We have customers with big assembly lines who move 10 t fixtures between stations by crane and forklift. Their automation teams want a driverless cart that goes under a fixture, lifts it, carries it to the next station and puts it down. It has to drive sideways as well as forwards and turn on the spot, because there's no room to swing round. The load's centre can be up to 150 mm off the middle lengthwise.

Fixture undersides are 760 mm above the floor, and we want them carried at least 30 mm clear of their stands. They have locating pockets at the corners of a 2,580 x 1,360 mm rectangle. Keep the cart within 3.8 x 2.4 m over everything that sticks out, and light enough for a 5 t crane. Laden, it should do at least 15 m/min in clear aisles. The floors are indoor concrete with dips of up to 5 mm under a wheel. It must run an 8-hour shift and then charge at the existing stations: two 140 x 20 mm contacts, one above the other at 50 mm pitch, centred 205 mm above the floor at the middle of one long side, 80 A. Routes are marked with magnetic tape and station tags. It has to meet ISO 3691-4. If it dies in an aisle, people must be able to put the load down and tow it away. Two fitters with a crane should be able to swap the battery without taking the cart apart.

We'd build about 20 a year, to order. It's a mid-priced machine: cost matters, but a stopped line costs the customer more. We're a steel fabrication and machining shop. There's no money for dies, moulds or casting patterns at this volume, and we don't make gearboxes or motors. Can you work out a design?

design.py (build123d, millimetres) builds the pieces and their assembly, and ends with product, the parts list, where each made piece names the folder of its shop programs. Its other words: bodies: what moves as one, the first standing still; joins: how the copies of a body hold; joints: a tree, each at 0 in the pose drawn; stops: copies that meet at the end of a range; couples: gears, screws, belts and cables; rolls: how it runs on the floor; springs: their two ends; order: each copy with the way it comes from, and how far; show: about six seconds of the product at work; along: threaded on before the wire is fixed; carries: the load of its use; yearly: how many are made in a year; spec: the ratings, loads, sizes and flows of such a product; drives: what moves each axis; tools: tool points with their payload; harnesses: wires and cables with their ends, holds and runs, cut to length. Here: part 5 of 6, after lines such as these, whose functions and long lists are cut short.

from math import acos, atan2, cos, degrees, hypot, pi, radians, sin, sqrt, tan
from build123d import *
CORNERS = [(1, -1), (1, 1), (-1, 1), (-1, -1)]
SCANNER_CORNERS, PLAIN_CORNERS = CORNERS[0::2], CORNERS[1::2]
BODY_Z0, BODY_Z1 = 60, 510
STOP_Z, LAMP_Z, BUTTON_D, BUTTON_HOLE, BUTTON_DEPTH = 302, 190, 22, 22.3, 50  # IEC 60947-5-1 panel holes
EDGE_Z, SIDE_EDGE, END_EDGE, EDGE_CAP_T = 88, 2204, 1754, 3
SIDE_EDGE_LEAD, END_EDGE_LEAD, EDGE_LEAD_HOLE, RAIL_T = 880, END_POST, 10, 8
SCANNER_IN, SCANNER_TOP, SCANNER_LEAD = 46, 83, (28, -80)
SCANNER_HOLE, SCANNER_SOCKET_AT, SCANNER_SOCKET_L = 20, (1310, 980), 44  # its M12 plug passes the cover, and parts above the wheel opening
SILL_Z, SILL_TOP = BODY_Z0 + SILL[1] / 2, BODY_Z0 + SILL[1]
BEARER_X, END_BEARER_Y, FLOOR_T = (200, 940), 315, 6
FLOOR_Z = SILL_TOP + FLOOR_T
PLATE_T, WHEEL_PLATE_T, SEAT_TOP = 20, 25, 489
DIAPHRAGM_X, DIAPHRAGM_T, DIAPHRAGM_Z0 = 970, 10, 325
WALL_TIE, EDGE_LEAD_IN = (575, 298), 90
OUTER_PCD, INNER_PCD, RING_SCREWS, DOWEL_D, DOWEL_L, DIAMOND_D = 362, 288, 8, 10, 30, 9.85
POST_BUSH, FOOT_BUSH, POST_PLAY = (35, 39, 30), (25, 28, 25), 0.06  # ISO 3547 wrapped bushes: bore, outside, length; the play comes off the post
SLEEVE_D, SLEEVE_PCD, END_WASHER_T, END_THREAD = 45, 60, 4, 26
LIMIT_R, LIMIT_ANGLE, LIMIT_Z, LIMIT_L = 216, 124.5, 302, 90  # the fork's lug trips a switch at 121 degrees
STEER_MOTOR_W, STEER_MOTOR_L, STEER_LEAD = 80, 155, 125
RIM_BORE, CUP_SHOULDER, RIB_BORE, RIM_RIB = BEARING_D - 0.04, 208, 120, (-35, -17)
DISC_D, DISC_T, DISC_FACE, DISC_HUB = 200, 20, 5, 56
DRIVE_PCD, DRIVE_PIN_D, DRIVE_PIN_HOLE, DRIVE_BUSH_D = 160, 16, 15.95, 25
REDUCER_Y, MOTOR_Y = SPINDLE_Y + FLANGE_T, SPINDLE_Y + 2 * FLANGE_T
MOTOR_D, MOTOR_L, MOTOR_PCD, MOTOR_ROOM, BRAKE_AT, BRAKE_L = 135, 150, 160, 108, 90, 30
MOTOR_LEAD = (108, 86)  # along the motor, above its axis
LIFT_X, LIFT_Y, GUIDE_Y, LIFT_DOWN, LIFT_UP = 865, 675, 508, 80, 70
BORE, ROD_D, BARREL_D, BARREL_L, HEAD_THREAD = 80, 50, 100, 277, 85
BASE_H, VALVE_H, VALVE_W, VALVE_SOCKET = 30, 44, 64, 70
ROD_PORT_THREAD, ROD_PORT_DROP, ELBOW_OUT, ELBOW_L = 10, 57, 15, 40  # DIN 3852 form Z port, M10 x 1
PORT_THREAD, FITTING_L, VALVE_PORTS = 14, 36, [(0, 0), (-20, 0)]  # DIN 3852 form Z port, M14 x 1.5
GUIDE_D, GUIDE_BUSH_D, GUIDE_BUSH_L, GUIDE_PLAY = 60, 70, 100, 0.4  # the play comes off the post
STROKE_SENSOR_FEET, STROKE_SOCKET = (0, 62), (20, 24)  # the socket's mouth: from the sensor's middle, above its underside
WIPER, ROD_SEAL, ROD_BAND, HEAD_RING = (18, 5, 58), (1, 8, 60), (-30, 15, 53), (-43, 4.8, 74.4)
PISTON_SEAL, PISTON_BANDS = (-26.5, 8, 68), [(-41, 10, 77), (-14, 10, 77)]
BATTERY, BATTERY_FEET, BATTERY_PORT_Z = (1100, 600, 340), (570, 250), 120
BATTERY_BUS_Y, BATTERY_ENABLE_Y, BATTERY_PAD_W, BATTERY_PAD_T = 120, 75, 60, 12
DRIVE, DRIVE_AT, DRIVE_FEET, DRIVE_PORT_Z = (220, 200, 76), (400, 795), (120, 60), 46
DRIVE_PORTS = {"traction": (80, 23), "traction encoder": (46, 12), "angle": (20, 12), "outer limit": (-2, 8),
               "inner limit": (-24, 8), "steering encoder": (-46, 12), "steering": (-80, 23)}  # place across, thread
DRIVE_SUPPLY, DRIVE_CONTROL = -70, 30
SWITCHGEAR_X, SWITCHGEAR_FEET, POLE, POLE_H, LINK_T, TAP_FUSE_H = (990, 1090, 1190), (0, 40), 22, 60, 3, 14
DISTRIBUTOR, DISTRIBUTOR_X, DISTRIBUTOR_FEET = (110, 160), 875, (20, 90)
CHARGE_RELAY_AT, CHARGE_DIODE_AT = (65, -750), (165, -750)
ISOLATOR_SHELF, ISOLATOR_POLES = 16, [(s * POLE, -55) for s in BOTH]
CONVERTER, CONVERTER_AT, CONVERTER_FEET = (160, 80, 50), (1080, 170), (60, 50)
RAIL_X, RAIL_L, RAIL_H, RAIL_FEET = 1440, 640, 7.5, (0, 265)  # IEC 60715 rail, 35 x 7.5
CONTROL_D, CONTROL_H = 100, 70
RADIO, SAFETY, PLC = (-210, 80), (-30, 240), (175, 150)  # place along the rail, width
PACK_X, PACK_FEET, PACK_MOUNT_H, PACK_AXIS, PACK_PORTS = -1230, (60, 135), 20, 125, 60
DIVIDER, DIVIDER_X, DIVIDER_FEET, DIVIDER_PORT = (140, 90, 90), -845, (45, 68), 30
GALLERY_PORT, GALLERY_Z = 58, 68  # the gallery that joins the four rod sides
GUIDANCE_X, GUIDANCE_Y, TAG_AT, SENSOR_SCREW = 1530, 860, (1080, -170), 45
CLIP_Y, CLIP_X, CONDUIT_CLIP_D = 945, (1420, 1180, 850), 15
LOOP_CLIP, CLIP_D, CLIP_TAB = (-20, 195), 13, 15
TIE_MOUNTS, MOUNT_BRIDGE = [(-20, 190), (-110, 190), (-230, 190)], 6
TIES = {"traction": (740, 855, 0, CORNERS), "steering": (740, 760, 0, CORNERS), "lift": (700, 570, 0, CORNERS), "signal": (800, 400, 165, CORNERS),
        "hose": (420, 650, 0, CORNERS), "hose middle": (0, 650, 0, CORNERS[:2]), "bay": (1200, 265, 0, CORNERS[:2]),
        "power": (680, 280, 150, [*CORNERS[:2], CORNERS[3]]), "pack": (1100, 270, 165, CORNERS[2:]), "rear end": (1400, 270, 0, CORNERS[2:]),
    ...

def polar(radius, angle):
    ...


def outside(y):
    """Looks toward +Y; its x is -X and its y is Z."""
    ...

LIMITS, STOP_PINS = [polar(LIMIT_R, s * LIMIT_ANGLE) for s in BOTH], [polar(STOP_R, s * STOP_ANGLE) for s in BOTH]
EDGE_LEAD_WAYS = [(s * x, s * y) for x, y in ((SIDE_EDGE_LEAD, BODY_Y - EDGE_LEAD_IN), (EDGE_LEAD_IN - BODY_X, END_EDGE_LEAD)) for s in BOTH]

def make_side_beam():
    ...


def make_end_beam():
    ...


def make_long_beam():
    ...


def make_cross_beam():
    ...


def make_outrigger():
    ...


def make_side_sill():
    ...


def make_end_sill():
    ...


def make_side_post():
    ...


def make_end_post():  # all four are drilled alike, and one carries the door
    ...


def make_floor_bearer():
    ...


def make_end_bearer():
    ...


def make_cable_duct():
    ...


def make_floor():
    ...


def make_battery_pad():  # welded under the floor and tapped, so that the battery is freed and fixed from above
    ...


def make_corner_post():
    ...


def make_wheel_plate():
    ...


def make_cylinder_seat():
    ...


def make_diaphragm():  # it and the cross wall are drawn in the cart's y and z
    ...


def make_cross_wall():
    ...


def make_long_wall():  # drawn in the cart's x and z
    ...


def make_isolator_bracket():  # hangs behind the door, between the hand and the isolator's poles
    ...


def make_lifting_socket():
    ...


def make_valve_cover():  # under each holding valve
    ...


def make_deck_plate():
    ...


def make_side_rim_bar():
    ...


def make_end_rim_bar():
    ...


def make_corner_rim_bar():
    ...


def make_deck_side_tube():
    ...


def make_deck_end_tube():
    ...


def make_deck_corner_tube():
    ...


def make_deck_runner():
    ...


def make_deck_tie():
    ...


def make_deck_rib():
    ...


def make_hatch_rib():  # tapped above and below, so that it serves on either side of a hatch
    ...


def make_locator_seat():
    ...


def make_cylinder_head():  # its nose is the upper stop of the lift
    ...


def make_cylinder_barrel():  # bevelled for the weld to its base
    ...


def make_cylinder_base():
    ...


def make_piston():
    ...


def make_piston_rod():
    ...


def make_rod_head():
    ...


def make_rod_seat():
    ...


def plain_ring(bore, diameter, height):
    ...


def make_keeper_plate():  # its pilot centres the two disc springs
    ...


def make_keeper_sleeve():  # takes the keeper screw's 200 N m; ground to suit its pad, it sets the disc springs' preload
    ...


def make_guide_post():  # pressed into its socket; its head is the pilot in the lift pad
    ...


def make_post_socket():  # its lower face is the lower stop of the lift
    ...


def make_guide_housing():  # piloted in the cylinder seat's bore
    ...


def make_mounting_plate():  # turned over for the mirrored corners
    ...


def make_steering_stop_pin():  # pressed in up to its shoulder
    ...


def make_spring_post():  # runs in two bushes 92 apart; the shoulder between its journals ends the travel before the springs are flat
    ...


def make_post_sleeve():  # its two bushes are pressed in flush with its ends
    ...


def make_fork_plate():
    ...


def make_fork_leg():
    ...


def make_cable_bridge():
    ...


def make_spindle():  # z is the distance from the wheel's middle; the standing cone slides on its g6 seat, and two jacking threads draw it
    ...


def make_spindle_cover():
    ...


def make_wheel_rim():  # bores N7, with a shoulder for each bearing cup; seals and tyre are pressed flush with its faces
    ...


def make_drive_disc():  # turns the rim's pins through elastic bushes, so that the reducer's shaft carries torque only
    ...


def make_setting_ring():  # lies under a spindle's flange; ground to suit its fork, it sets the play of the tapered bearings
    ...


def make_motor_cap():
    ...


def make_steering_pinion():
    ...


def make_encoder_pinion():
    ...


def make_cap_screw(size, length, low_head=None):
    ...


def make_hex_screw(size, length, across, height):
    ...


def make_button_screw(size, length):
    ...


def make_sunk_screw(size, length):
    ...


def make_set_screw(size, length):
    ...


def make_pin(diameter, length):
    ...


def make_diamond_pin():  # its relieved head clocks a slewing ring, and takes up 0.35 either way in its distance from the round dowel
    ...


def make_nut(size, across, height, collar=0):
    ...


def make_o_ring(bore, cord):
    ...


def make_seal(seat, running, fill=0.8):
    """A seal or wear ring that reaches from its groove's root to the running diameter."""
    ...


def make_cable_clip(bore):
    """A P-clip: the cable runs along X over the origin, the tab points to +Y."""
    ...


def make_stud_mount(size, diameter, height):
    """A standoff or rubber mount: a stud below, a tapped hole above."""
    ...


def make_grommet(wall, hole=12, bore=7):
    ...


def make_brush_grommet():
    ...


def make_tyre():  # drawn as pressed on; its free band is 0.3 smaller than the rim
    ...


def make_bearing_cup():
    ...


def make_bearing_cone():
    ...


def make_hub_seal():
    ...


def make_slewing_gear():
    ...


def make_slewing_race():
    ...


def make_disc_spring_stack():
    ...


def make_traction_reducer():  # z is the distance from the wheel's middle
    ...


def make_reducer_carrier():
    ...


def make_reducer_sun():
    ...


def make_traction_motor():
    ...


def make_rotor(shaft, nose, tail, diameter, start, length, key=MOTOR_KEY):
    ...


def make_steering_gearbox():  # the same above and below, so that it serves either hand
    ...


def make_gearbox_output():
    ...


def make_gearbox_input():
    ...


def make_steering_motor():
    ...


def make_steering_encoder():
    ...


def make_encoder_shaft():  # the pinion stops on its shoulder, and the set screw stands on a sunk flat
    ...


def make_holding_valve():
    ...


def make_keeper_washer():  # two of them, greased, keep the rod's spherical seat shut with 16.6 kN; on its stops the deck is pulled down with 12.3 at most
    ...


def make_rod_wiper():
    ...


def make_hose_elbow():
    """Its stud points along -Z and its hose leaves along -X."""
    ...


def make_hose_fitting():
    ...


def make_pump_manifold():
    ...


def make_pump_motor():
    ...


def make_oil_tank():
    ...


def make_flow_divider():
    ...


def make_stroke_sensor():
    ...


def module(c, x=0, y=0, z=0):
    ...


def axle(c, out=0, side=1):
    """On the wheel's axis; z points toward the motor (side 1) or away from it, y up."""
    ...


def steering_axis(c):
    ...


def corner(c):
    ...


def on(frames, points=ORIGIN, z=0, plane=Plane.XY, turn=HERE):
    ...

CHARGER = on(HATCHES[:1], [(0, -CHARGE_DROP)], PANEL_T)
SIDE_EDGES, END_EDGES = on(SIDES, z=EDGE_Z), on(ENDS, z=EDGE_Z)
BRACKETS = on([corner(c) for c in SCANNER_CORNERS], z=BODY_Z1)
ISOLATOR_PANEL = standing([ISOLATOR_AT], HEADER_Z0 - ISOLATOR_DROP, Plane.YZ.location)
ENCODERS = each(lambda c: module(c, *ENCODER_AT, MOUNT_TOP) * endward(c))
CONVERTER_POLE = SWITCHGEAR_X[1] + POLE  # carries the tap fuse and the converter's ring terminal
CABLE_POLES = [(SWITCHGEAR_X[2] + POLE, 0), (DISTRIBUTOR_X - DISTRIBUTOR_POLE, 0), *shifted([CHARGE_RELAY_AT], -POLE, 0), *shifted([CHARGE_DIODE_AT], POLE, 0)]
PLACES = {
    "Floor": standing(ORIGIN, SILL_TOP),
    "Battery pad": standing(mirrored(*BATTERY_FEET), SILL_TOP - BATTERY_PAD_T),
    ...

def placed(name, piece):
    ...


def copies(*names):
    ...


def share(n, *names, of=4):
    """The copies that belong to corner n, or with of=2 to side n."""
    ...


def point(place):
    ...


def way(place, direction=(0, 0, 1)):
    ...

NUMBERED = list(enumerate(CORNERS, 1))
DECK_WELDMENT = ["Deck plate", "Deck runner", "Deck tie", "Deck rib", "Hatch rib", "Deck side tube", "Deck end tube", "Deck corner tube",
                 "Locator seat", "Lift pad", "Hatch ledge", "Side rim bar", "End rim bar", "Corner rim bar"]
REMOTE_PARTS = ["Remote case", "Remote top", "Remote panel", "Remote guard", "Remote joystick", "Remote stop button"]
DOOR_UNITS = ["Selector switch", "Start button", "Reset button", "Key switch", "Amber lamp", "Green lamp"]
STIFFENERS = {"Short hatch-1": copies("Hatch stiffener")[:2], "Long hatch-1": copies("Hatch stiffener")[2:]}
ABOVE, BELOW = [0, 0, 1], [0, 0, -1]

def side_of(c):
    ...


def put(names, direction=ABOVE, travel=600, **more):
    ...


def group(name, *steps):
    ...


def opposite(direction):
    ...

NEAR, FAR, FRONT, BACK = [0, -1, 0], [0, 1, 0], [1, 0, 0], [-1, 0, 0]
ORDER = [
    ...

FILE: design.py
    *[put([f"Fixed leaf-{k}", f"Door leaf-{k}"], FRONT, 100) for k in (1, 2)], put(copies("Hinge screw", "Leaf screw"), FRONT, 100),

    *[group(f"cover {k}", put(f"Scanner cover-{k}"), put(share(k, "Bracket nut", of=2), BELOW)) for k in (1, 2)],
    group("middle cover", put("Middle cover-1"), put(copies("Lid nut"), BELOW)),
    put("@cover 1"), put("@cover 2"), put("@middle cover"), put(copies("Side cover", "Wheel cover", "Battery lid", "Bay lid")),
    put(copies("Cover screw", "Lid screw")),
    *[step for k in (1, 2) for step in (
        group(f"scanner {k}", put(f"Scanner bracket-{k}"), put([f"Laser scanner-{k}", f"Scanner window-{k}"], BELOW, 120), put(share(k, "Scanner screw", of=2))),
        put(f"@scanner {k}"), {"put": [f"Grommet-{k}"], "path": [[0, 0, 6], way(BRACKETS[k - 1], (100, 0, 0))]})],
    put(copies("Bracket screw")), put(copies("Rod head")), put(copies("Rod seat")),
    *[group(f"post {n}", put(f"Post socket-{n}"), put(f"Guide post-{n}")) for n, _ in NUMBERED],
    group("deck", *[put(copies(name), BELOW) for name in DECK_WELDMENT], *[put(f"@post {n}", BELOW) for n, _ in NUMBERED], put(copies("Socket screw"), BELOW)),
    put("@deck"), put(copies("Keeper sleeve")), *[put(share(k, "Keeper washer", of=2)) for k in (1, 2)], put(copies("Keeper plate")), put(copies("Keeper screw")),
    *[step for k, (hatch, stiffeners) in enumerate(STIFFENERS.items(), 1)
      for step in (group(f"deck hatch {k}", put(hatch), put(stiffeners, BELOW)), put(f"@deck hatch {k}"))],
    put(copies("Lift hatch", "Dome disc", "Pin disc")),
    put(copies("Deck screw", "Disc screw", "Hatch plug", "Locating dome", "Deck pin")), put(copies(*REMOTE_PARTS)),
]


# ---- Wiring and hoses
# 51.2 V, 185 A: battery > isolator > main fuse > two contactors in series > distributor > four drives (45 A each at their rated torques and
#                speeds, wired for 50) or pump (60 A at the relief setting).
# 51.2 V, 5 A:   main fuse > tap fuse > converter, ahead of the contactors; the key switch's second contact enables it, so the key shuts the cart down.
# 51.2 V, 80 A:  charging plate > charging contactor > diode > battery. The diode keeps the battery off the contacts and the sense lead, even with the
#                contactor shut. The BMS closes the contactor while the sense lead finds a charger, and drops it under 2 A. The coil's current also passes
#                the safety controller's relay contact (Charge enable), so the key, the isolator and every stop button break the branch.
# 24 V, 12 A:    converter > safety controller > its 3 A outlets: a trunk to each corner board (1.45 A with the brake, fused at 2.5 A), controller, radio, coils.
# 24 V, 7 A:     for a dead cart, an outside battery > recovery socket > safety controller's second supply input. With the contactors open and the torque
#                off, the recovery key opens the four brakes for towing (RELEASE), or, while it is held, the holding valves and the lowering valve: the deck
#                sinks by its weight and the rod sides refill from the tank. The stop buttons end both.
# 24 V, 0.75 A:  a safety output for each holding valve (VALVE_24V); the corner board can only switch its return.
# 3.3 V, 0.1 A:  made on each corner board for its processor.
# Traction motor, brake and encoder > Traction harness > outer axis of that corner's drive.
# Steering motor and encoder, angle encoder, limit switches > Steering harness > inner axis and inputs of that drive.
# Holding valve, its pressure sensor and the stroke sensor > Lift harness, lamp > Post harness, guidance sensor > its cable > corner board > CAN >
# controller, which stops the pump at 11 t on the deck or 4 t on one cylinder.
# Stop buttons (each channel on a test pulse of its own), scanners and safety edges > corner board (copper only) > Trunk > safety controller, which also
# hears the radio's stop, the key, the reset button, the mode selector and the contactors' mirror contacts.
# The front edge and the front guidance sensor plug straight into the safety controller.
# Safety controller > Trunk > corner board (copper only) > Drive link: with SLS_A or SLS_B low, each drive holds its wheel to 10 m/min by its encoder, and
# reports that speed back on SLOW_A and SLOW_B. The laden cart then stops in 26 mm, within the edges' 35. Both lines go high, for 20 m/min and a stop in
# 70 mm, only while both scanners watch their whole field, 600 mm all round, and find it clear; so no stop depends on the steering angle. A field is cut
# back (ZONE), as under a load or at the charger, only while all four drives report SLOW.
# On a stop it takes the torque off all drives, opens both contactors, and drops the pump's starter, the lowering valve and the holding valves; the brakes close.
BUS = ["+24V", "GND", "CANH", "CANL"]
BUS_CABLE, SIGNAL_CABLE = "4x0.25 screened cable", "3x0.25 cable"
STOPS = ["TEST_A", "STOP_A", "TEST_B", "STOP_B"]  # a stop button's contacts are 1-2 and 3-4
MOTION = ["STO_A", "STO_B", "SLS_A", "SLS_B", "SLOW_A", "SLOW_B", "RELEASE"]
FIELDS = ["FIELD_A", "FIELD_B", "ZONE_1", "ZONE_2", "ZONE_3", "ZONE_4"]
BOARD_SOCKETS = {  # Micro-Fit 3.0 sockets, each of another size: reference, place, nets
    "trunk": ("J1", (-18, 0), ["+24V_IN", *BUS[1:], *MOTION, "VALVE_24V", *STOPS, *FIELDS, "EDGE_A", "EDGE_B"]),
    "drive": ("J2", (-40, 0), [*BUS, *MOTION, "GND"]),
    "post": ("J3", (18, 0), [*STOPS, "LAMP", "+24V"]),
    "lift": ("J4", (62, 0), ["VALVE_24V", "VALVE", "PRESSURE", "+24V", "GND", "GND", "GND", "+24V", "STROKE", "GND"]),
    "guidance": ("J5", (-62, 0), BUS),
    "edge": ("J6", (40, 0), ["EDGE_A", "EDGE_B"]),
    "scanner": ("J7", (60, -35), [*BUS[:2], *FIELDS]),
}
NETS = {name: socket[2] for name, socket in BOARD_SOCKETS.items()}
CORE_COLOURS = ["brown", "blue", "white", "black", "grey", "pink", "red", "violet", "green", "yellow", "orange", "turquoise"]
THREADED = {"fitted_in_place": True}  # a plug that goes on once its cable is threaded
FEEDBACK = ["+5V", "GND", "DATA_A", "DATA_B"]
NEAR_FRONT, FAR_FRONT, FAR_REAR, NEAR_REAR = CORNERS
PORT_Z, POLE_Z, SOCKET_TOP = FLOOR_Z + DRIVE_PORT_Z, FLOOR_Z + POLE_H, FLOOR_Z + RAIL_H + CONTROL_H
VALVE_Z, PUMP_Z = SEAT_TOP - BARREL_L - BASE_H - VALVE_H / 2, FLOOR_Z + PACK_MOUNT_H + PACK_AXIS


def spot(c, x, y, z=0):
    """A point or direction of the +X +Y quarter, mirrored into corner c."""
    return [round(c[0] * x, 3), round(c[1] * y, 3), z]


def led(c, *points):
    return [spot(c, *p) for p in points]


def end(copy, by, place, out, **more):
    return {"on": copy, "by": by, "at": place, "out": out, **more}


def board_plug(n, name):
    return {"board": f"Corner board-{n}", "ref": BOARD_SOCKETS[name][0]}


def drive_plug(n, c, port, by):
    """The drive's two axes are alike, so traction always takes the outer one."""
    y = DRIVE_PORTS[port][0] * (c[0] * c[1] if "angle" in port or "limit" in port else 1)
    return end(f"Servo drive-{n}", by, spot(c, DRIVE_AT[0] + DRIVE[0] / 2 + 12, DRIVE_AT[1] + y, PORT_Z), spot(c, 1, 0), keyed="marker sleeves")


def rail_plug(unit, row, y, pins, series="pluggable 3.81"):
    return end(f"{unit}-1", f"{series} {pins}", [RAIL_X + 35 * row, y, SOCKET_TOP], ABOVE, row=FAR, exit=ABOVE, keyed="coding pins")


def outlet(x, side):
    return end("Distributor-1", "SB50", [DISTRIBUTOR_X + x, 50 * side, POLE_Z + 4], ABOVE, row=FAR, keyed="marker sleeves")


def sensor_plug(copy, x, y, toward):
    return end(copy, "M12 4", [x, y, FLOOR_Z + 8], ABOVE, exit=toward)


def edge_lead(kind, k):
    frame, x = (SIDE_EDGES[k - 1], SIDE_EDGE_LEAD) if kind == "Side" else (END_EDGES[k - 1], END_EDGE_LEAD)
    return end(f"{kind} switch strip-{k}", "lead", point(frame * Pos(x, RAIL_T)), way(frame, (0, -1, 0)))


def edge_way(index, outward):
    """An edge's lead comes through its sill and turns up through a grommet in the floor."""
    x, y = EDGE_LEAD_WAYS[index - 1]
    return [[x + 25 * outward[0], y + 25 * outward[1], EDGE_Z], [x, y, SILL_TOP - 6], [x, y, FLOOR_Z + 6]]


def tie(c, name, bundle):
    x, y, turn, _ = TIES[name]
    return {"tie": "Floor-1", "at": spot(c, x, y, FLOOR_Z + bundle / 2), "along": spot(c, *polar(1, turn))}


def clip(name, k, bore=CLIP_D):
    place = PLACES[name][k - 1]
    return {"by": f"{name}-{k}", "at": point(place * Pos(0, 0, bore / 2 + 2)), "along": way(place, (1, 0, 0))}


def cable(kind, start, finish, nets, amps=0.1, first=1):
    """Pins count from 1 at the start and from first at the finish; the first two cores carry the current."""
    return {"kind": kind, "from": start, "to": finish,
            "cores": [[net, str(k + 1), str(k + first), CORE_COLOURS[k], amps if k < 2 else 0.02] for k, net in enumerate(nets)]}


def cordset(kind, start, finish, amps):
    """A ready-made cable, wired pin to pin; at a corner board its nets are those in BOARD_SOCKETS."""
    return {"kind": kind, "from": start, "to": finish, "amps": amps}


def covered(cover, *run):
    return {"via": list(run), "cover": cover}


def harness(name, after, ends, runs, **more):
    return {"name": name, "after": after, "ends": ends, "runs": runs, **more}


def link(name, start, finish, run, kind, nets, amps=0.1, after="Battery-1", **holds):
    """One cable between two units; without nets, a ready-made one."""
    return harness(name, after, {"a": start, "b": finish}, [["a", *run, "b"]], holds=holds,
                   cables=[cable(kind, "a", "b", nets, amps) if nets else cordset(kind, "a", "b", amps)])


def hose(name, start, finish, run, bore=10, **holds):
    return harness(name, "Flow divider-1", {"a": start, "b": finish}, [["a", *run, "b"]], holds=holds,
                   cables=[{"kind": f"hydraulic hose, EN 857 1SC DN{bore}", "d": bore + 6, "from": "a", "to": "b"}])


def phases(size, amps):
    return [[net, f"motor.{k}", f"power.{k}", f"{size} mm2 {colour} silicone", amps] for k, (net, colour) in enumerate(zip("UVW", ("brown", "black", "grey")), 1)]


def feed(start, finish, size, amps):
    return [["+48V", f"{start}.1", f"{finish}.1", f"{size} mm2 red silicone", amps], ["0V", f"{start}.2", f"{finish}.2", f"{size} mm2 black silicone", amps]]


def traction_harness(n, c):
    """Rises through the slewing ring; a level loop above it winds and unwinds as the wheel steers."""
    rise = [point(axle(c, out) * Pos(0, up)) for out, up in ((195, 98), (150, 127), (106, 162), (64, 243))]
    loop = [point(module(c, *p)) for p in ((45, -90, 432), (125, -50, 440), (145, 65, 452), (90, 175, 468))]
    return harness(
        f"Traction {n}", f"Loop clip-{2 * n}",
        {"motor": end(f"Traction motor-{n}", "lead", point(axle(c, MOTOR_Y + MOTOR_LEAD[0]) * Pos(0, MOTOR_LEAD[1])), opposite(way(axle(c)))),
         "power": drive_plug(n, c, "traction", "M23 6"), "feedback": drive_plug(n, c, "traction encoder", "M12 4")},
        [covered("braid", "motor", 340, *rise, "fork"), covered("braid", "fork", 570, *loop, "frame"),
         covered("braid", "frame", 720, *led(c, (1115, 892, 452), (975, 862, 400), (870, 850, 220)), "floor"),
         covered("braid", "floor", 170, "power"), ["floor", 190, "feedback"]],
        holds={"fork": clip("Loop clip", 2 * n - 1), "frame": clip("Loop clip", 2 * n), "floor": tie(c, "traction", 13)},
        wires=phases(4, 28),
        cables=[{"kind": "2x0.25 robot cable", "from": "motor", "to": "power", "cores": [["BRAKE+", "4", "4", "brown", 0.8], ["BRAKE-", "5", "5", "blue", 0.8]]},
                cable("4x0.14 screened robot cable", "feedback", "motor", FEEDBACK, first=6)])


def steering_harness(n, c):
    switch_top = LIMIT_Z + LIMIT_L
    return harness(
        f"Steering {n}", f"Servo drive-{n}",
        {"motor": end(f"Steering motor-{n}", "lead", point(steering_axis(c) * Pos(0, -STEER_MOTOR_W / 2 - 6, STEER_LEAD)), BELOW),
         "encoder": end(f"Steering encoder-{n}", "M12 4", point(ENCODERS[n - 1] * Pos(-36, 0, 32)), spot(c, -1, 0)),
         "outer switch": end(f"Limit switch-{2 * n}", "lead", point(module(c, *LIMITS[1], switch_top)), ABOVE),
         "inner switch": end(f"Limit switch-{2 * n - 1}", "lead", point(module(c, *LIMITS[0], switch_top)), ABOVE),
         "power": drive_plug(n, c, "steering", "M23 4"), "feedback": drive_plug(n, c, "steering encoder", "M12 4"),
         "angle": drive_plug(n, c, "angle", "M12 5"), "outer": drive_plug(n, c, "outer limit", "M8 3"), "inner": drive_plug(n, c, "inner limit", "M8 3")},
        [covered("braid", "motor", 175, spot(c, 1010, 495, 315), "wall"), ["inner switch", 385, *led(c, (1160, 458, 412), (1090, 448, 340), (1000, 475, 290)), "wall"],
         covered("braid", "wall", 495, *led(c, (992, 680, 296), (969, 762, 280), (885, 775, 205)), "floor"),
         ["encoder", 430, *led(c, (950, 772, 398), (870, 785, 240)), "floor"],
         ["outer switch", 650, *led(c, (1160, 882, 412), (1100, 890, 402), (975, 825, 390), (870, 800, 220)), "floor"],
         covered("braid", "floor", 175, "power"), ["floor", 190, "feedback"],
         ["floor", 198, "angle"], ["floor", 205, "outer"], ["floor", 210, "inner"]],
        holds={"wall": {"tie": f"Cross wall-{n}", "at": spot(c, DIAPHRAGM_X + 6, *WALL_TIE), "along": FAR}, "floor": tie(c, "steering", 15)},
        wires=phases(2.5, 22),
        cables=[cable(BUS_CABLE, "feedback", "motor", FEEDBACK, first=4), cordset(BUS_CABLE, "angle", "encoder", 0.1),
                *[cordset(SIGNAL_CABLE, name, f"{name} switch", 0.02) for name in ("outer", "inner")]])


def post_harness(n, c):
    inward = way(corner(c), (0, -1, 0))
    ends = {"board": board_plug(n, "post"),
            **{key: end(f"{name}-{n}", "ferrule", point(PLACES[name][n - 1] * Pos(0, 0, -BUTTON_DEPTH)), inward, row=ABOVE, pitch=4)
               for key, name in (("stop", "Emergency stop button"), ("lamp", "Corner lamp"))}}
    runs = [["stop", 175, spot(c, 1520, 915, 320), "clip 1"], ["lamp", 255, *led(c, (1545, 905, 215), (1500, 935, 310)), "clip 1"],
            covered("conduit 12", "clip 1", 243, "clip 2", 333, "clip 3", 355, spot(c, 745, 880, 340), "clip 4"),
            covered("braid", "clip 4", 400, *led(c, (660, 580, 325), (520, 560, 260)), "board")]
    cables = [cable("4x0.25 cable", "stop", "board", STOPS), cable("2x0.25 cable", "lamp", "board", NETS["post"][4:], first=5)]
    if c in SCANNER_CORNERS:
        k = side_of(c)
        ends |= {"scanner": end(f"Scanner socket-{k}", "lead", point(PLACES["Scanner socket"][k - 1]), spot(c, -1, 0)), "fields": board_plug(n, "scanner")}
        runs += [["scanner", 118, "clip 2"], ["clip 4", 350, *led(c, (665, 605, 320), (555, 594, 255)), "fields"]]
        cables.append(cable("8x0.14 cable", "scanner", "fields", NETS["scanner"], 0.2))
    return harness(f"Post {n}", f"@corner {n}", ends, runs, cables=cables,
                   holds={f"clip {k}": clip("Cable clip", 4 * n - 4 + k, CONDUIT_CLIP_D) for k in (1, 2, 3, 4)})


def scanner_lead(k, c):
    """The scanner's own pigtail; unplugged through the wheel opening, it comes away with the cover."""
    return link(f"Scanner lead {k}", end(f"Laser scanner-{k}", "lead", point(corner(c) * Pos(*SCANNER_LEAD, BODY_Z1 + SCANNER_TOP - 34)), BELOW),
                end(f"Scanner socket-{k}", "M12 8", point(PLACES["Scanner socket"][k - 1] * Pos(0, 0, SCANNER_SOCKET_L)), spot(c, 1, 0)),
                [385, point(corner(c) * Pos(*SCANNER_LEAD, 480)), *led(c, (1538, 945, 385), (1495, 975, 335))], "8x0.14 cable", NETS["scanner"], 0.2, f"@scanner {k}")


def lift_harness(n, c):
    """The sensor's branch is long enough for it to hang under the floor while its plug is undone."""
    stroke = [["+24V", "1", "8", "brown", 0.1], ["GND", "3", "10", "blue", 0.1], ["STROKE", "4", "9", "black", 0.02]]
    return harness(
        f"Lift {n}", f"Corner board-{n}",
        {"board": board_plug(n, "lift"),
         "valve": end(f"Holding valve-{n}", "M12 5", spot(c, LIFT_X - VALVE_SOCKET, LIFT_Y, VALVE_Z), spot(c, -1, 0), exit=spot(c, 0, -1)),
         "sensor": end(f"Stroke sensor-{n}", "M8 4", point(PLACES["Stroke sensor"][n - 1] * Pos(-STROKE_SOCKET[0], 0, STROKE_SOCKET[1])), spot(c, -1, 0))},
        [["valve", 140, "floor"], ["sensor", 220, *led(c, (775, 510, 175), (770, 545, 205), (750, 570, 160)), "floor"],
         ["floor", 220, *led(c, (620, 565, 140), (560, 560, 190)), "board"]],
        holds={"floor": tie(c, "lift", 8)},
        cables=[cable("5x0.34 cable", "valve", "board", NETS["lift"][:5], 0.75), {"kind": SIGNAL_CABLE, "from": "sensor", "to": "board", "cores": stroke}])


def drive_link(n, c):
    socket = end(f"Servo drive-{n}", "M12 12", spot(c, DRIVE_AT[0] + DRIVE_CONTROL, DRIVE_AT[1] - DRIVE[1] / 2 - 10, PORT_Z), spot(c, 0, -1), exit=ABOVE)
    return harness(f"Drive link {n}", f"Corner board-{n}", {"board": board_plug(n, "drive"), "drive": socket}, [["board", 225, spot(c, 430, 610, 255), "drive"]],
                   cables=[cordset("12x0.14 screened cable", "board", "drive", 1.05)])


def side_harnesses(side, front, rear):
    """Power and signals run to one side's two corners in ducts of their own; the near side also serves the power pack and the antenna."""
    name, f, r, near = "Near" if side < 0 else "Far", (1, side), (-1, side), side < 0
    ducts = share(side_of(f), "Cable duct", of=2)
    supply = {key: end(f"Servo drive-{n}", "SB50", spot(c, DRIVE_AT[0] + DRIVE_SUPPLY, DRIVE_AT[1] - DRIVE[1] / 2 - 10, PORT_Z), spot(c, 0, -1), row=FRONT)
              for key, n, c in (("front", front, f), ("rear", rear, r))}
    power = harness(
        f"{name} power", "Distributor-1", {**supply, "front fuse": outlet(0, side), "rear fuse": outlet(-32, side)},
        [["front fuse", 425, *led(f, (860, 110, 285), (800, 215, 190)), "floor"], ["rear fuse", 390, *led(f, (825, 110, 275), (780, 215, 180)), "floor"],
         ["floor", 595, *led(f, (570, 335, 175), (430, 410, 205), (335, 540, 185)), "front"],
         {"via": ["floor", 1295, *led(f, (590, 338, 138), (500, 353, 138), (-60, 353, 138), (-170, 350, 175), (-250, 365, 210), (-320, 450, 210), (-330, 560, 182)), "rear"], "in": ducts[0]}],
        holds={"floor": tie(f, "power", 21 if near else 16)}, wires=feed("front fuse", "front", 10, 50) + feed("rear fuse", "rear", 10, 50))
    middle = SAFETY[0]
    trunk = harness(
        f"{name} trunk", "Safety controller-1",
        {**{f"{key} hub": rail_plug("Safety controller", -1, middle + y * side, "2x12", "Micro-Fit") for key, y in (("front", 38), ("rear", 90))},
         "front": board_plug(front, "trunk"), "rear": board_plug(rear, "trunk")},
        [["front hub", 460 + 15 * side, [1360, middle + 75 * side, 300], spot(f, 1315, 215, 175), "bay"], ["rear hub", 425 + 35 * side, [1365, middle + 125 * side, 275], spot(f, 1335, 235, 175), "bay"],
         covered("braid", "bay", 435, "floor"), ["floor", 480, *led(f, (640, 445, 165), (490, 520, 235)), "front"],
         {"via": ["floor", 1415, *led(f, (600, 436, 136), (500, 438, 136), (-200, 438, 136), (-310, 434, 180), (-390, 445, 230), (-445, 520, 245)), "rear"], "in": ducts[1]}],
        holds={"bay": tie(f, "bay", 18), "floor": tie(f, "signal", 18)},
        cables=[cordset("24x0.25 screened cable", f"{key} hub", key, 2.2) for key in ("front", "rear")])
    if near:
        power["ends"] |= {"pump fuse": end("Distributor-1", "ferrule", outlet(32, side)["at"], ABOVE, row=FAR, pitch=16),
                          "pump": end("Pump motor-1", "lead", [PACK_X + 145, -27.5, PUMP_Z + 105], NEAR, row=FRONT)}
        power["holds"]["rear floor"] = tie(r, "power", 15)
        power["runs"] += [["pump fuse", 460, *led(f, (890, 115, 295), (820, 220, 195)), "floor"],
                          {"via": ["floor", 1385, *led(f, (590, 330, 138), (500, 336, 138), (-500, 336, 138), (-590, 330, 138)), "rear floor"], "in": ducts[0]},
                          ["rear floor", 630, *led(r, (790, 235, 155), (900, 210, 190), (1050, 170, 290)), "pump"]]
        power["wires"] += feed("pump fuse", "pump", 16, 60)
        trunk["ends"] |= {"pack hub": rail_plug("Safety controller", 1, middle - 100, 4), "pack": end("Pump manifold-1", "M12 4", [PACK_X, -40, PUMP_Z + 135], ABOVE, exit=NEAR)}
        trunk["ends"] |= {"radio": end("Radio receiver-1", "SMA", [RAIL_X - 35, RADIO[0], SOCKET_TOP], ABOVE),
                          "antenna": end("Antenna-1", "SMA", point(PLACES["Antenna"][0] * Pos(0, 0, -16)), FRONT)}
        trunk["holds"] |= {"rear floor": tie(r, "signal", 9), "rear bay": tie(r, "pack", 9), "rear end": tie(r, "rear end", 5)}
        trunk["runs"] += [["pack hub", 460, [1430, -170, 300], spot(f, 1350, 250, 190), "bay"],
                          {"via": ["floor", 1606, *led(f, (520, 420, 135), (0, 420, 135), (-520, 420, 135)), "rear floor"], "in": ducts[1]},
                          ["rear floor", 335, "rear bay", 485, *led(r, (1215, 215, 230), (1230, 150, 400)), "pack"],
                          ["radio", 345, [1365, -228, 290], spot(f, 1305, 260, 170), "bay"],
                          ["rear bay", 310, "rear end", 385, *led(r, (1500, 275, 170), (1530, 288, 310)), "antenna"]]
        trunk["cables"] += [cable("4x0.5 cable", "pack hub", "pack", ["PUMP", "PUMP_0V", "LOWER", "LOWER_0V"], 1),
                            {"kind": "low-loss coax, 50 ohm", "d": 5, "from": "radio", "to": "antenna"}]
    return [power, trunk]


def pole(copy, x, y, out, rise=0):
    return end(copy, "ring M8", [x, y, POLE_Z + rise], out, row=ABOVE)


def supply_harnesses():
    z, (x, y) = FLOOR_Z + BATTERY_PORT_Z, CONVERTER_AT
    front, side = BATTERY[0] / 2 + 12, -BATTERY[1] / 2 - 3
    isolator = [end("Isolator-1", "ring M8", point(place), BACK, row=ABOVE) for place in on(ISOLATOR_PANEL, ISOLATOR_POLES, plane=outside(ISOLATOR_SHELF))]
    return [
        harness("Battery lead", "Battery-1",  # with 1/0 AWG contacts the SB175 is UL rated at 280 A
                {"battery": end("Battery-1", "SB175", [front, -60, z], FRONT, row=FAR, amps=280), "plus": isolator[1],
                 "minus": pole("Distributor-1", *CABLE_POLES[1], BACK)},
                [["battery", 240, "minus"], ["battery", 385, [790, -110, 175], "floor", 232, "bay", 495, [1285, -135, 200], [1350, -158, 360], "plus"]],
                holds={"floor": tie(NEAR_FRONT, "battery", 12), "bay": tie(NEAR_FRONT, "isolator", 12)},
                wires=[["+48V", "battery.1", "plus.1", "50 mm2 red silicone", 185], ["0V", "battery.2", "minus.1", "50 mm2 black silicone", 185]]),
        harness("Isolator lead", "Battery-1", {"isolator": isolator[0], "fuse": pole("Main fuse-1", *CABLE_POLES[0], FRONT)},
                [["isolator", 440, [1390, -90, 375], [1315, -10, 230], "fuse"]], wires=[["+48V", "isolator.1", "fuse.1", "50 mm2 red silicone", 185]]),
        harness("Charging lead", "Battery-1",  # its loop lets the hatch stand on the floor, 250 out, while the plate's plug is pulled
                {"battery": end("Battery-1", "SB175", [0, side, z], NEAR, row=FRONT), "relay": pole("Charging contactor-1", *CABLE_POLES[2], BACK),
                 "diode": pole("Charging diode-1", *CABLE_POLES[3], FAR),
                 "plate": end("Charging plate-1", "SB175", point(CHARGER[0] * Pos(0, 0, -25)), FAR, row=ABOVE, keyed="grey housing; the battery's are blue")},
                [["battery", 445, [95, -540, 230], "diode"], ["battery", 432, [-5, -600, 200], "floor"], ["relay", 143, "floor"],
                 covered("braid", "floor", 570, [-180, -735, 175], [-220, -765, 270], [-120, -785, 325], [-15, -810, 255], "plate")],
                holds={"floor": tie(NEAR_REAR, "charge", 20)},
                wires=[["+48V", "battery.1", "diode.1", "35 mm2 red silicone", 80], ["CHARGE", "relay.1", "plate.1", "35 mm2 red silicone", 80],
                       ["0V", "battery.2", "plate.2", "35 mm2 black silicone", 80]]),
        harness("Charging coil", "Battery-1",
                {"battery": end("Battery-1", "M12 4", [100, side, z], NEAR),
                 **{key: end(copy, "lead", [u + 15, v + 30, FLOOR_Z + 35], FAR, row=FRONT)
                    for key, copy, (u, v) in (("relay", "Charging contactor-1", CHARGE_RELAY_AT), ("diode", "Charging diode-1", CHARGE_DIODE_AT))}},
                [covered("sleeve", "battery", 270, "floor"), covered("sleeve", "floor", 160, "relay"), ["floor", 195, "diode"]],
                holds={"floor": tie(NEAR_FRONT, "charge coil", 6)},
                wires=[["COIL+", "battery.1", "relay.1", "0.5 mm2 brown", 0.1], ["COIL-", "battery.2", "relay.2", "0.5 mm2 white", 0.1],
                       ["0V", "battery.3", "diode.1", "0.5 mm2 blue", 0.01], ["SENSE", "battery.4", "relay.3", "0.5 mm2 black", 0.01]]),
        link("Charge enable", end("Battery-1", "M12 4", [front, BATTERY_ENABLE_Y, z], FRONT, keyed="B coding"), rail_plug("Safety controller", 1, SAFETY[0] + 48, 2),
             [480, [760, 100, 150], [900, 108, 134], "floor", 600, [1230, 85, 135], [1340, 45, 270], [1430, 22, 290]], "2x0.34 cable", ["CHARGE_EN_A", "CHARGE_EN_B"],
             floor=tie(FAR_FRONT, "battery bus", 5)),
        harness("Converter feed", "Tap fuse-1",
                {"converter": end("Converter-1", "lead", [x - CONVERTER[0] / 2, y, FLOOR_Z + 30], BACK, row=FAR), "minus": outlet(32, 1),
                 "plus": pole("Tap bolt-1", CONVERTER_POLE, 0, FAR, LINK_T + TAP_FUSE_H)},
                [["converter", 230, [930, 130, 245], "minus"], ["converter", 285, [960, 130, 175], [1050, 85, 205], "plus"]],
                wires=[["+48V", "converter.1", "plus.1", "4 mm2 red silicone", 5], ["0V", "converter.2", "minus.2", "4 mm2 black silicone", 5]]),
        link("24 V feed", end("Converter-1", "lead", [x + CONVERTER[0] / 2, y, FLOOR_Z + 30], FRONT), rail_plug("Safety controller", 1, SAFETY[0] + 70, 2, "pluggable 5.08"),
             [505, [1270, 130, 270], [1420, 60, 325]], "2x2.5 cable", BUS[:2], 12),
        link("Battery bus", end("Battery-1", "M12 5", [front, BATTERY_BUS_Y, z], FRONT), rail_plug("Vehicle controller", -1, PLC[0] + 40, 4),
             [490, [760, 115, 150], "floor", 515, [1230, 110, 140], [1330, 160, 270]], BUS_CABLE, None, floor=tie(FAR_FRONT, "battery bus", 5)),
    ]


def control_harnesses():
    y, coil_z = SAFETY[0], FLOOR_Z + 35
    return [
        harness("Contactor coils", "Safety controller-1",
                {"hub": rail_plug("Safety controller", -1, y, 8),
                 **{f"coil {k}": end(f"Contactor-{k}", "lead", [SWITCHGEAR_X[k - 1], -30, coil_z], NEAR, row=FRONT) for k in (1, 2)}},
                [["coil 1", 225, [1030, -80, 140], "floor"], ["coil 2", 115, "floor"],
                 ["floor", 345, [1330, -75, 135], [1370, -50, 230], "hub"]],
                holds={"floor": tie(NEAR_FRONT, "coils", 8)},
                cables=[cable("4x0.25 cable", f"coil {k}", "hub", [f"COIL_{k}+", f"COIL_{k}-", f"MIRROR_{k}A", f"MIRROR_{k}B"], 0.2, 4 * k - 3) for k in (1, 2)]),
        harness("Recovery lead", "Safety controller-1",  # the socket's plus takes a twin ferrule
                {"hub": rail_plug("Safety controller", 1, y - 42, 4, "pluggable 5.08"),
                 **{key: end(f"Recovery {key}-1", "ferrule", point(PLACES[f"Recovery {key}"][0] * Pos(0, 0, -BUTTON_DEPTH)), BACK, row=FAR, pitch=6) for key in ("switch", "socket")}},
                [["switch", 125, "branch"], ["socket", 105, "branch"], covered("braid", "branch", 225, [1470, -100, 300], "hub")],
                holds={"branch": {"at": [1465, -215, 335], "along": FAR}},
                wires=[["RECOVERY_24V", "socket.1", "hub.1", "1.5 mm2 red", 7], ["GND", "socket.2", "hub.2", "1.5 mm2 blue", 7],
                       ["RECOVERY_24V", "socket.1", "switch.1", "1.5 mm2 red", 0.02], ["KEY_RELEASE", "switch.2", "hub.3", "1.5 mm2 white", 0.02],
                       ["KEY_LOWER", "switch.3", "hub.4", "1.5 mm2 grey", 0.02]]),
        link("Controller link", rail_plug("Safety controller", 1, y + 95, 4), rail_plug("Vehicle controller", 1, PLC[0] - 40, 4), [115], BUS_CABLE, None, 1),
        link("Radio link", rail_plug("Safety controller", 1, y - 70, 8), rail_plug("Radio receiver", 1, RADIO[0], 8), [200, [1510, -155, 270]],
             "8x0.25 screened cable", None, 0.2),
        link("Tag reader cable", sensor_plug("Tag reader-1", *TAG_AT, FRONT), rail_plug("Vehicle controller", -1, PLC[0] - 20, 4),
             [680, [1200, -150, 230], [1250, 10, 340], [1370, 135, 330]], BUS_CABLE, None),
        link("Front guidance", sensor_plug("Guidance sensor-1", GUIDANCE_X, 0, NEAR), rail_plug("Safety controller", 1, y + 25, 4),
             [260, [1530, -75, 200], [1500, -45, 265]], BUS_CABLE, None),
        link("Front edge", edge_lead("End", 1), rail_plug("Safety controller", 1, y - 25, 2) | THREADED,
             [280, *edge_way(3, FRONT), [1545, -335, 150], "floor", 305, [1535, -150, 170], [1510, -80, 250]], "2x0.34 cable", NETS["edge"], 0.01,
             "End switch strip-1", floor=tie(NEAR_FRONT, "front edge", 4)),
        link("Rear guidance", sensor_plug("Guidance sensor-3", -GUIDANCE_X, 0, FAR), board_plug(3, "guidance"),
             [295, [-1515, 160, 140], "end", 310, "bay", 355, "floor", 630, *led(FAR_REAR, (590, 470, 130), (420, 482, 135), (375, 525, 205))], BUS_CABLE, None,
             end=tie(FAR_REAR, "track", 5), bay=tie(FAR_REAR, "track bay", 5), floor=tie(FAR_REAR, "track floor", 5)),
        link("Rear edge", edge_lead("End", 2), board_plug(3, "edge") | THREADED,
             [360, *edge_way(4, BACK), [-1530, 335, 150], "end", 310, "bay", 335, "floor", 395, *led(FAR_REAR, (650, 480, 140), (535, 530, 195))],
             "2x0.34 cable", NETS["edge"], 0.01, "End switch strip-2",
             end=tie(FAR_REAR, "rear end", 4), bay=tie(FAR_REAR, "pack", 4), floor=tie(FAR_REAR, "signal", 4)),
    ]


def side_sensor_cables(n, c):
    k = side_of(c)
    return [
        link(f"Side guidance {k}", sensor_plug(f"Guidance sensor-{n}", 0, c[1] * GUIDANCE_Y, spot(c, 1, 0)), board_plug(n, "guidance"),
             [185, "floor", 435, *led(c, (230, 640, 180), (350, 575, 235))], BUS_CABLE, None, floor=tie(c, "side track", 5)),
        link(f"Side edge {k}", edge_lead("Side", k), board_plug(n, "edge") | THREADED,
             [250, *edge_way(k, spot(c, 0, 1)), spot(c, 845, 920, 152), "sill", 275, spot(c, 650, 895, 129), "floor", 325, *led(c, (600, 650, 130), (535, 590, 190))],
             "2x0.34 cable", NETS["edge"], 0.01, f"Side switch strip-{k}", sill=tie(c, "edge", 4), floor=tie(c, "edge middle", 4)),
    ]


def door_loom():
    """Key, reset and mode selector cross the hinge to the safety controller and the converter; the other controls go to the screen."""
    def mount(k, bundle):
        return {"tie": f"Tie mount-{k}", "at": point(PLACES["Tie mount"][k - 1] * Pos(0, 0, MOUNT_BRIDGE + bundle / 2)), "along": FAR}

    def screen_plug(x, pins):
        return end("Touchscreen-1", f"pluggable 3.81 {pins}", point(PLACES["Touchscreen"][0] * Pos(x, -50, -34)), BACK, row=FAR, exit=BELOW)

    def pair(copy, finish, net, first):
        return cable("2x0.25 cable", copy, finish, [f"{net}_{core}" for core in "AB"], 0.02, first)

    units = {copy: end(copy, "ferrule", point(place * Pos(0, 0, -BUTTON_DEPTH)), BACK, row=FAR, pitch=4)
             for name in DOOR_UNITS for copy, place in zip(copies(name), PLACES[name])}
    safe = {"Key switch-1": "KEY", "Reset button-1": "RESET", "Selector switch-4": "MODE"}
    plain = [copy for copy in units if copy not in safe]
    return harness(
        "Door loom", "Hinge screw-1",
        {"screen": screen_plug(-40, 2 * len(plain) + len(BUS)), **units, "controller": rail_plug("Vehicle controller", 1, PLC[0] - 20, 4),
         "hub": rail_plug("Safety controller", 1, SAFETY[0] - 5, 2 * len(safe)),
         "converter": end("Converter-1", "pluggable 3.81 2", [CONVERTER_AT[0] + CONVERTER[0] / 2, CONVERTER_AT[1] + 25, FLOOR_Z + 20], FRONT, row=FAR)},
        [*[[copy, length, "panel"] for copy, length in zip(units, (275, 300, 325, 195, 205, 260, 135, 280, 310))],
         ["panel", 95, "branch", 125, "hinge"], ["branch", 110, "screen"],
         covered("spiral", "hinge", 325, [1605, -320, 165], "floor"), covered("spiral", "floor", 284, "rail"),
         ["rail", 280, [1555, 155, 200], [1510, 155, 265], "controller"], ["rail", 425, [1565, 125, 210], [1520, 50, 320], "hub"],
         ["rail", 445, [1540, 290, 132], [1450, 355, 130], "bay", 290, [1250, 290, 170], [1220, 210, 160], "converter"]],
        holds={"panel": mount(1, 15), "branch": mount(2, 15), "hinge": mount(3, 12), "floor": tie(NEAR_FRONT, "door", 12),
               "rail": tie(FAR_FRONT, "door rail", 12), "bay": tie(FAR_FRONT, "key", 4)},
        cables=[*[pair(copy, "screen", f"PANEL_{k + 1}", 2 * k + 1) for k, copy in enumerate(plain)],
                *[pair(copy, "hub", net, 2 * k + 1) for k, (copy, net) in enumerate(safe.items())], pair("converter", "Key switch-1", "ENABLE", 3),
                cable(BUS_CABLE, "controller", "screen", BUS, 0.3, 2 * len(plain) + 1)])


def cylinder_hose(n, c):
    base = end(f"Cylinder base-{n}", "fitting", point(PLACES["Hose fitting"][n - 1] * Pos(0, 0, FITTING_L)), spot(c, -1, 0), drawn=f"Hose fitting-{n}")
    port = end("Flow divider-1", "fitting", [DIVIDER_X + c[0] * DIVIDER_PORT, c[1] * (DIVIDER[1] / 2 + 15), FLOOR_Z + DIVIDER[2] / 2], spot(c, 0, 1))
    if c[0] < 0:
        return hose(f"Hose {n}", base, port, [790, *led(c, (680, 605, 205), (735, 465, 190), (860, 280, 175))])
    rear = (-1, c[1])
    return hose(f"Hose {n}", base, port, [382, "front", 424, "middle", 424, "rear", 840, *led(rear, (610, 610, 185), (690, 440, 190), (800, 260, 175))],
                front=tie(c, "hose", 16), middle=tie(c, "hose middle", 16), rear=tie(rear, "hose", 16))


def return_hose(n, c):
    elbow = end(f"Cylinder barrel-{n}", "fitting", point(PLACES["Hose elbow"][n - 1] * Pos(-ELBOW_L, 0, ELBOW_OUT)), BELOW, drawn=f"Hose elbow-{n}")
    port = end("Flow divider-1", "fitting", [DIVIDER_X + c[0] * GALLERY_PORT, c[1] * (DIVIDER[1] / 2 + 15), FLOOR_Z + GALLERY_Z], spot(c, 0, 1))
    if c[0] < 0:
        return hose(f"Return hose {n}", elbow, port, [775, *led(c, (780, 650, 290), (770, 490, 245), (885, 280, 210))], 6)
    rear = (-1, c[1])
    return hose(f"Return hose {n}", elbow, port, [455, *led(c, (775, 680, 290), (670, 690, 190)), "front", 443, "middle", 563, "rear",
                                                  820, *led(rear, (625, 650, 215), (675, 440, 230), (775, 260, 205))], 6,
                front=tie(c, "return", 12), middle=tie(c, "return middle", 12), rear=tie(rear, "return", 12))


HARNESSES = [
    *[lay(n, c) for lay in (cylinder_hose, return_hose, traction_harness, steering_harness, lift_harness, drive_link, post_harness) for n, c in NUMBERED],
    hose("Pump hose", end("Pump manifold-1", "fitting", [PACK_X, 98, PUMP_Z], FAR), end("Flow divider-1", "fitting", [DIVIDER_X, 0, FLOOR_Z + DIVIDER[2] + 15], ABOVE),
         [770, [-1190, 225, 275], [-1040, 250, 320], [-890, 110, 390]]),
    hose("Gallery hose", end("Pump manifold-1", "fitting", [PACK_X, 98, PUMP_Z - PACK_PORTS], FAR),
         end("Flow divider-1", "fitting", [DIVIDER_X - GALLERY_PORT, 0, FLOOR_Z + DIVIDER[2] + 15], ABOVE),
         [695, [-1190, 215, 215], [-1070, 215, 280], [-945, 70, 375]]),
    *side_harnesses(-1, 1, 4), *side_harnesses(1, 2, 3), *supply_harnesses(), *control_harnesses(),
    *side_sensor_cables(2, FAR_FRONT), *side_sensor_cables(4, NEAR_REAR), door_loom(),
    *[scanner_lead(k, c) for k, c in enumerate(SCANNER_CORNERS, 1)],
]


if __name__ == "__main__":
    assembly = Compound(children=[
        *placed("Floor", make_floor()),  # Floor
        *placed("Battery pad", make_battery_pad()),  # Battery pad
        *placed("Floor bearer", make_floor_bearer()),  # Floor bearer
        *placed("End bearer", make_end_bearer()),  # End bearer
        *placed("Side sill", make_side_sill()),  # Side sill
        *placed("End sill", make_end_sill()),  # End sill
        *placed("Side post", make_side_post()),  # Side post
        *placed("End post", make_end_post()),  # End post
        *placed("Side beam", make_side_beam()),  # Side beam
        *placed("End beam", make_end_beam()),  # End beam
        *placed("Long beam", make_long_beam()),  # Long beam
        *placed("Cross beam", make_cross_beam()),  # Cross beam
        *placed("Outrigger", make_outrigger()),  # Outrigger
        *placed("Lifting socket", make_lifting_socket()),  # Lifting socket
        *placed("Cylinder seat", make_cylinder_seat()),  # Cylinder seat
        *placed("Diaphragm", make_diaphragm()),  # Diaphragm
        *placed("Cross wall", make_cross_wall()),  # Cross wall
        *placed("Long wall", make_long_wall()),  # Long wall
        *placed("Isolator bracket", make_isolator_bracket()),  # Isolator bracket
        *placed("Brush grommet", make_brush_grommet()),  # Brush grommet
        *placed("Floor grommet", make_grommet(FLOOR_T)),  # Floor grommet
        *placed("Cable duct", make_cable_duct()),  # Cable duct
        *placed("Corner post", make_corner_post()),  # Corner post
        *placed("Wheel plate", make_wheel_plate()),  # Wheel plate

        *placed("Spring post", make_spring_post()),  # Spring post
        *placed("Post screw", make_cap_screw(10, 25)),  # Post screw
        *placed("Disc spring stack", make_disc_spring_stack()),  # Disc spring stack
        *placed("Rebound washer", plain_ring(10.5, 40, END_WASHER_T)),  # Rebound washer
        *placed("Rebound screw", make_cap_screw(10, 25)),  # Rebound screw
        *placed("Mounting plate", make_mounting_plate()),  # Mounting plate
        *placed("Post sleeve", make_post_sleeve()),  # Post sleeve
        *placed("Sleeve screw", make_cap_screw(6, 40)),  # Sleeve screw
        *placed("Post bush", plain_ring(*POST_BUSH)),  # Post bush
        *placed("Foot bush", plain_ring(*FOOT_BUSH)),  # Foot bush
        *placed("Steering stop pin", make_steering_stop_pin()),  # Steering stop pin
        *placed("Limit switch", make_pin(12, LIMIT_L)),  # Limit switch
        *placed("Switch nut", make_nut(12, 18, 6)),  # Switch nut
        *placed("Steering gearbox", make_steering_gearbox()),  # Steering gearbox
        *placed("Gearbox input", make_gearbox_input()),  # Gearbox input

        *placed("Gearbox output", make_gearbox_output()),  # Gearbox output
        *placed("Gearbox screw", make_cap_screw(8, 100)),  # Gearbox screw
        *placed("Steering motor", make_steering_motor()),  # Steering motor
        *placed("Steering rotor", make_rotor(19, 35, 124, 43, 25, 80)),  # Steering rotor
        *placed("Steering motor screw", make_cap_screw(6, 20)),  # Steering motor screw
        *placed("Steering pinion", make_steering_pinion()),  # Steering pinion
        *placed("Pinion washer", plain_ring(10.5, 50, END_WASHER_T)),  # Pinion washer
        *placed("Pinion screw", make_cap_screw(10, 25)),  # Pinion screw
        *placed("Steering encoder", make_steering_encoder()),  # Steering encoder
        *placed("Encoder shaft", make_encoder_shaft()),  # Encoder shaft
        *placed("Encoder screw", make_cap_screw(5, 12)),  # Encoder screw
        *placed("Encoder pinion", make_encoder_pinion()),  # Encoder pinion
        *placed("Set screw", make_set_screw(5, 10)),  # Set screw
        *placed("Slewing race", make_slewing_race()),  # Slewing race
        *placed("Race screw", make_cap_screw(12, 45)),  # Race screw
        *placed("Race dowel", make_pin(DOWEL_D, DOWEL_L)),  # Race dowel
        *placed("Race diamond pin", make_diamond_pin()),  # Race diamond pin
        *placed("Slewing gear", make_slewing_gear()),  # Slewing gear
        *placed("Gear screw", make_cap_screw(12, 45)),  # Gear screw
        *placed("Gear dowel", make_pin(DOWEL_D, DOWEL_L)),  # Gear dowel
        *placed("Gear diamond pin", make_diamond_pin()),  # Gear diamond pin

        *placed("Fork plate", make_fork_plate()),  # Fork plate
        *placed("Fork leg", make_fork_leg()),  # Fork leg
        *placed("Cable bridge", make_cable_bridge()),  # Cable bridge
        *placed("Bridge screw", make_cap_screw(6, 20)),  # Bridge screw
        *placed("Loop clip", make_cable_clip(CLIP_D)),  # Loop clip
        *placed("Loop clip screw", make_button_screw(6, 10)),  # Loop clip screw
        *placed("Frame clip screw", make_sunk_screw(6, 35)),  # Frame clip screw
        *placed("Frame clip nut", make_nut(6, 10, 5.2, 1.8)),  # Frame clip nut
        *placed("Spindle", make_spindle()),  # Spindle
        *placed("Spindle cover", make_spindle_cover()),  # Spindle cover
        *placed("Spindle screw", make_cap_screw(10, 35)),  # Spindle screw
        *placed("Bearing cone", make_bearing_cone()),  # Bearing cone
        *placed("Bearing cup", make_bearing_cup()),  # Bearing cup
        *placed("Hub seal", make_hub_seal()),  # Hub seal
        *placed("Wheel rim", make_wheel_rim()),  # Wheel rim
        *placed("Drive pin", make_pin(DRIVE_PIN_D, DISC_FACE - RIM_RIB[0])),  # Drive pin
        *placed("Drive disc", make_drive_disc()),  # Drive disc
        *placed("Drive bush", plain_ring(DRIVE_PIN_D, DRIVE_BUSH_D, DISC_T)),  # Drive bush
        *placed("Hub washer", plain_ring(10.5, 50, END_WASHER_T)),  # Hub washer
        *placed("Hub screw", make_cap_screw(10, 25)),  # Hub screw
        *placed("Setting ring", make_setting_ring()),  # Setting ring
        *placed("Tyre", make_tyre()),  # Tyre
        *placed("Traction reducer", make_traction_reducer()),  # Traction reducer
        *placed("Reducer carrier", make_reducer_carrier()),  # Reducer carrier
        *placed("Reducer sun", make_reducer_sun()),  # Reducer sun
        *placed("Reducer screw", make_cap_screw(10, 45)),  # Reducer screw
        *placed("Traction motor", make_traction_motor()),  # Traction motor
        *placed("Traction rotor", make_rotor(19, 35, 140, 71, 20, 55)),  # Traction rotor
        *placed("Traction brake", plain_ring(19.2, 100, BRAKE_L)),  # Traction brake
        *placed("Traction encoder", plain_ring(19.2, 56, 22)),  # Traction encoder
        *placed("Traction motor screw", make_cap_screw(8, 20)),  # Traction motor screw
        *placed("Motor cap", make_motor_cap()),  # Motor cap
        *placed("Motor cap screw", make_sunk_screw(4, 16)),  # Motor cap screw

        *placed("Cylinder head", make_cylinder_head()),  # Cylinder head
        *placed("Cylinder barrel", make_cylinder_barrel()),  # Cylinder barrel
        *placed("Cylinder base", make_cylinder_base()),  # Cylinder base
        *placed("Cylinder screw", make_cap_screw(16, 30)),  # Cylinder screw
        *placed("Rod wiper", make_rod_wiper()),  # Rod wiper
        *placed("Rod seal", make_seal(ROD_SEAL, ROD_D - 1.4)),  # Rod seal
        *placed("Rod wear ring", make_seal(ROD_BAND, ROD_D + 0.08, 0.98)),  # Rod wear ring
        *placed("Head O-ring", make_o_ring(74, 3.5)),  # Head O-ring
        *placed("Hose elbow", make_hose_elbow()),  # Hose elbow
        *placed("Hose fitting", make_hose_fitting()),  # Hose fitting
        *placed("Holding valve", make_holding_valve()),  # Holding valve
        *placed("Valve O-ring", make_o_ring(12, 2)),  # Valve O-ring
        *placed("Valve screw", make_cap_screw(6, 55)),  # Valve screw
        *placed("Valve cover", make_valve_cover()),  # Valve cover
        *placed("Valve cover screw", make_button_screw(6, 10)),  # Valve cover screw
        *placed("Piston", make_piston()),  # Piston
        *placed("Piston seal", make_seal(PISTON_SEAL, BORE + 1.6)),  # Piston seal
        *placed("Piston wear ring", make_seal(PISTON_BANDS[0], BORE - 0.08, 0.98)),  # Piston wear ring
        *placed("Piston rod", make_piston_rod()),  # Piston rod
        *placed("Rod head", make_rod_head()),  # Rod head
        *placed("Rod seat", make_rod_seat()),  # Rod seat
        *placed("Keeper sleeve", make_keeper_sleeve()),  # Keeper sleeve
        *placed("Keeper washer", make_keeper_washer()),  # Keeper washer
        *placed("Keeper plate", make_keeper_plate()),  # Keeper plate
        *placed("Keeper screw", make_hex_screw(20, 110, 30, 12.5)),  # Keeper screw
        *placed("Guide housing", make_guide_housing()),  # Guide housing
        *placed("Guide bush", plain_ring(GUIDE_D, GUIDE_BUSH_D, GUIDE_BUSH_L)),  # Guide bush
        *placed("Housing screw", make_cap_screw(10, 30, low_head=6)),  # Housing screw
        *placed("Guide post", make_guide_post()),  # Guide post
        *placed("Post socket", make_post_socket()),  # Post socket
        *placed("Socket screw", make_cap_screw(12, 40)),  # Socket screw
        *placed("Stroke sensor", make_stroke_sensor()),  # Stroke sensor
        *placed("Stroke sensor screw", make_cap_screw(6, 12)),  # Stroke sensor screw
        *placed("Pack mount", make_stud_mount(6, 25, PACK_MOUNT_H)),  # Pack mount
        *placed("Pump manifold", make_pump_manifold()),  # Pump manifold
        *placed("Pump motor", make_pump_motor()),  # Pump motor
        *placed("Oil tank", make_oil_tank()),  # Oil tank
        *placed("Pack bolt", make_cap_screw(6, 90)),  # Pack bolt
        *placed("Pack screw", make_cap_screw(6, 12)),  # Pack screw
        *placed("Flow divider", make_flow_divider()),  # Flow divider

        *placed("Deck plate", make_deck_plate()),  # Deck plate
        *placed("Side rim bar", make_side_rim_bar()),  # Side rim bar
        *placed("End rim bar", make_end_rim_bar()),  # End rim bar
        *placed("Corner rim bar", make_corner_rim_bar()),  # Corner rim bar
        *placed("Deck side tube", make_deck_side_tube()),  # Deck side tube
        *placed("Deck end tube", make_deck_end_tube()),  # Deck end tube
        *placed("Deck corner tube", make_deck_corner_tube()),  # Deck corner tube
        *placed("Deck runner", make_deck_runner()),  # Deck runner
        *placed("Deck tie", make_deck_tie()),  # Deck tie
        *placed("Deck rib", make_deck_rib()),  # Deck rib
        *placed("Hatch rib", make_hatch_rib()),  # Hatch rib
        *placed("Locator seat", make_locator_seat()),  # Locator seat
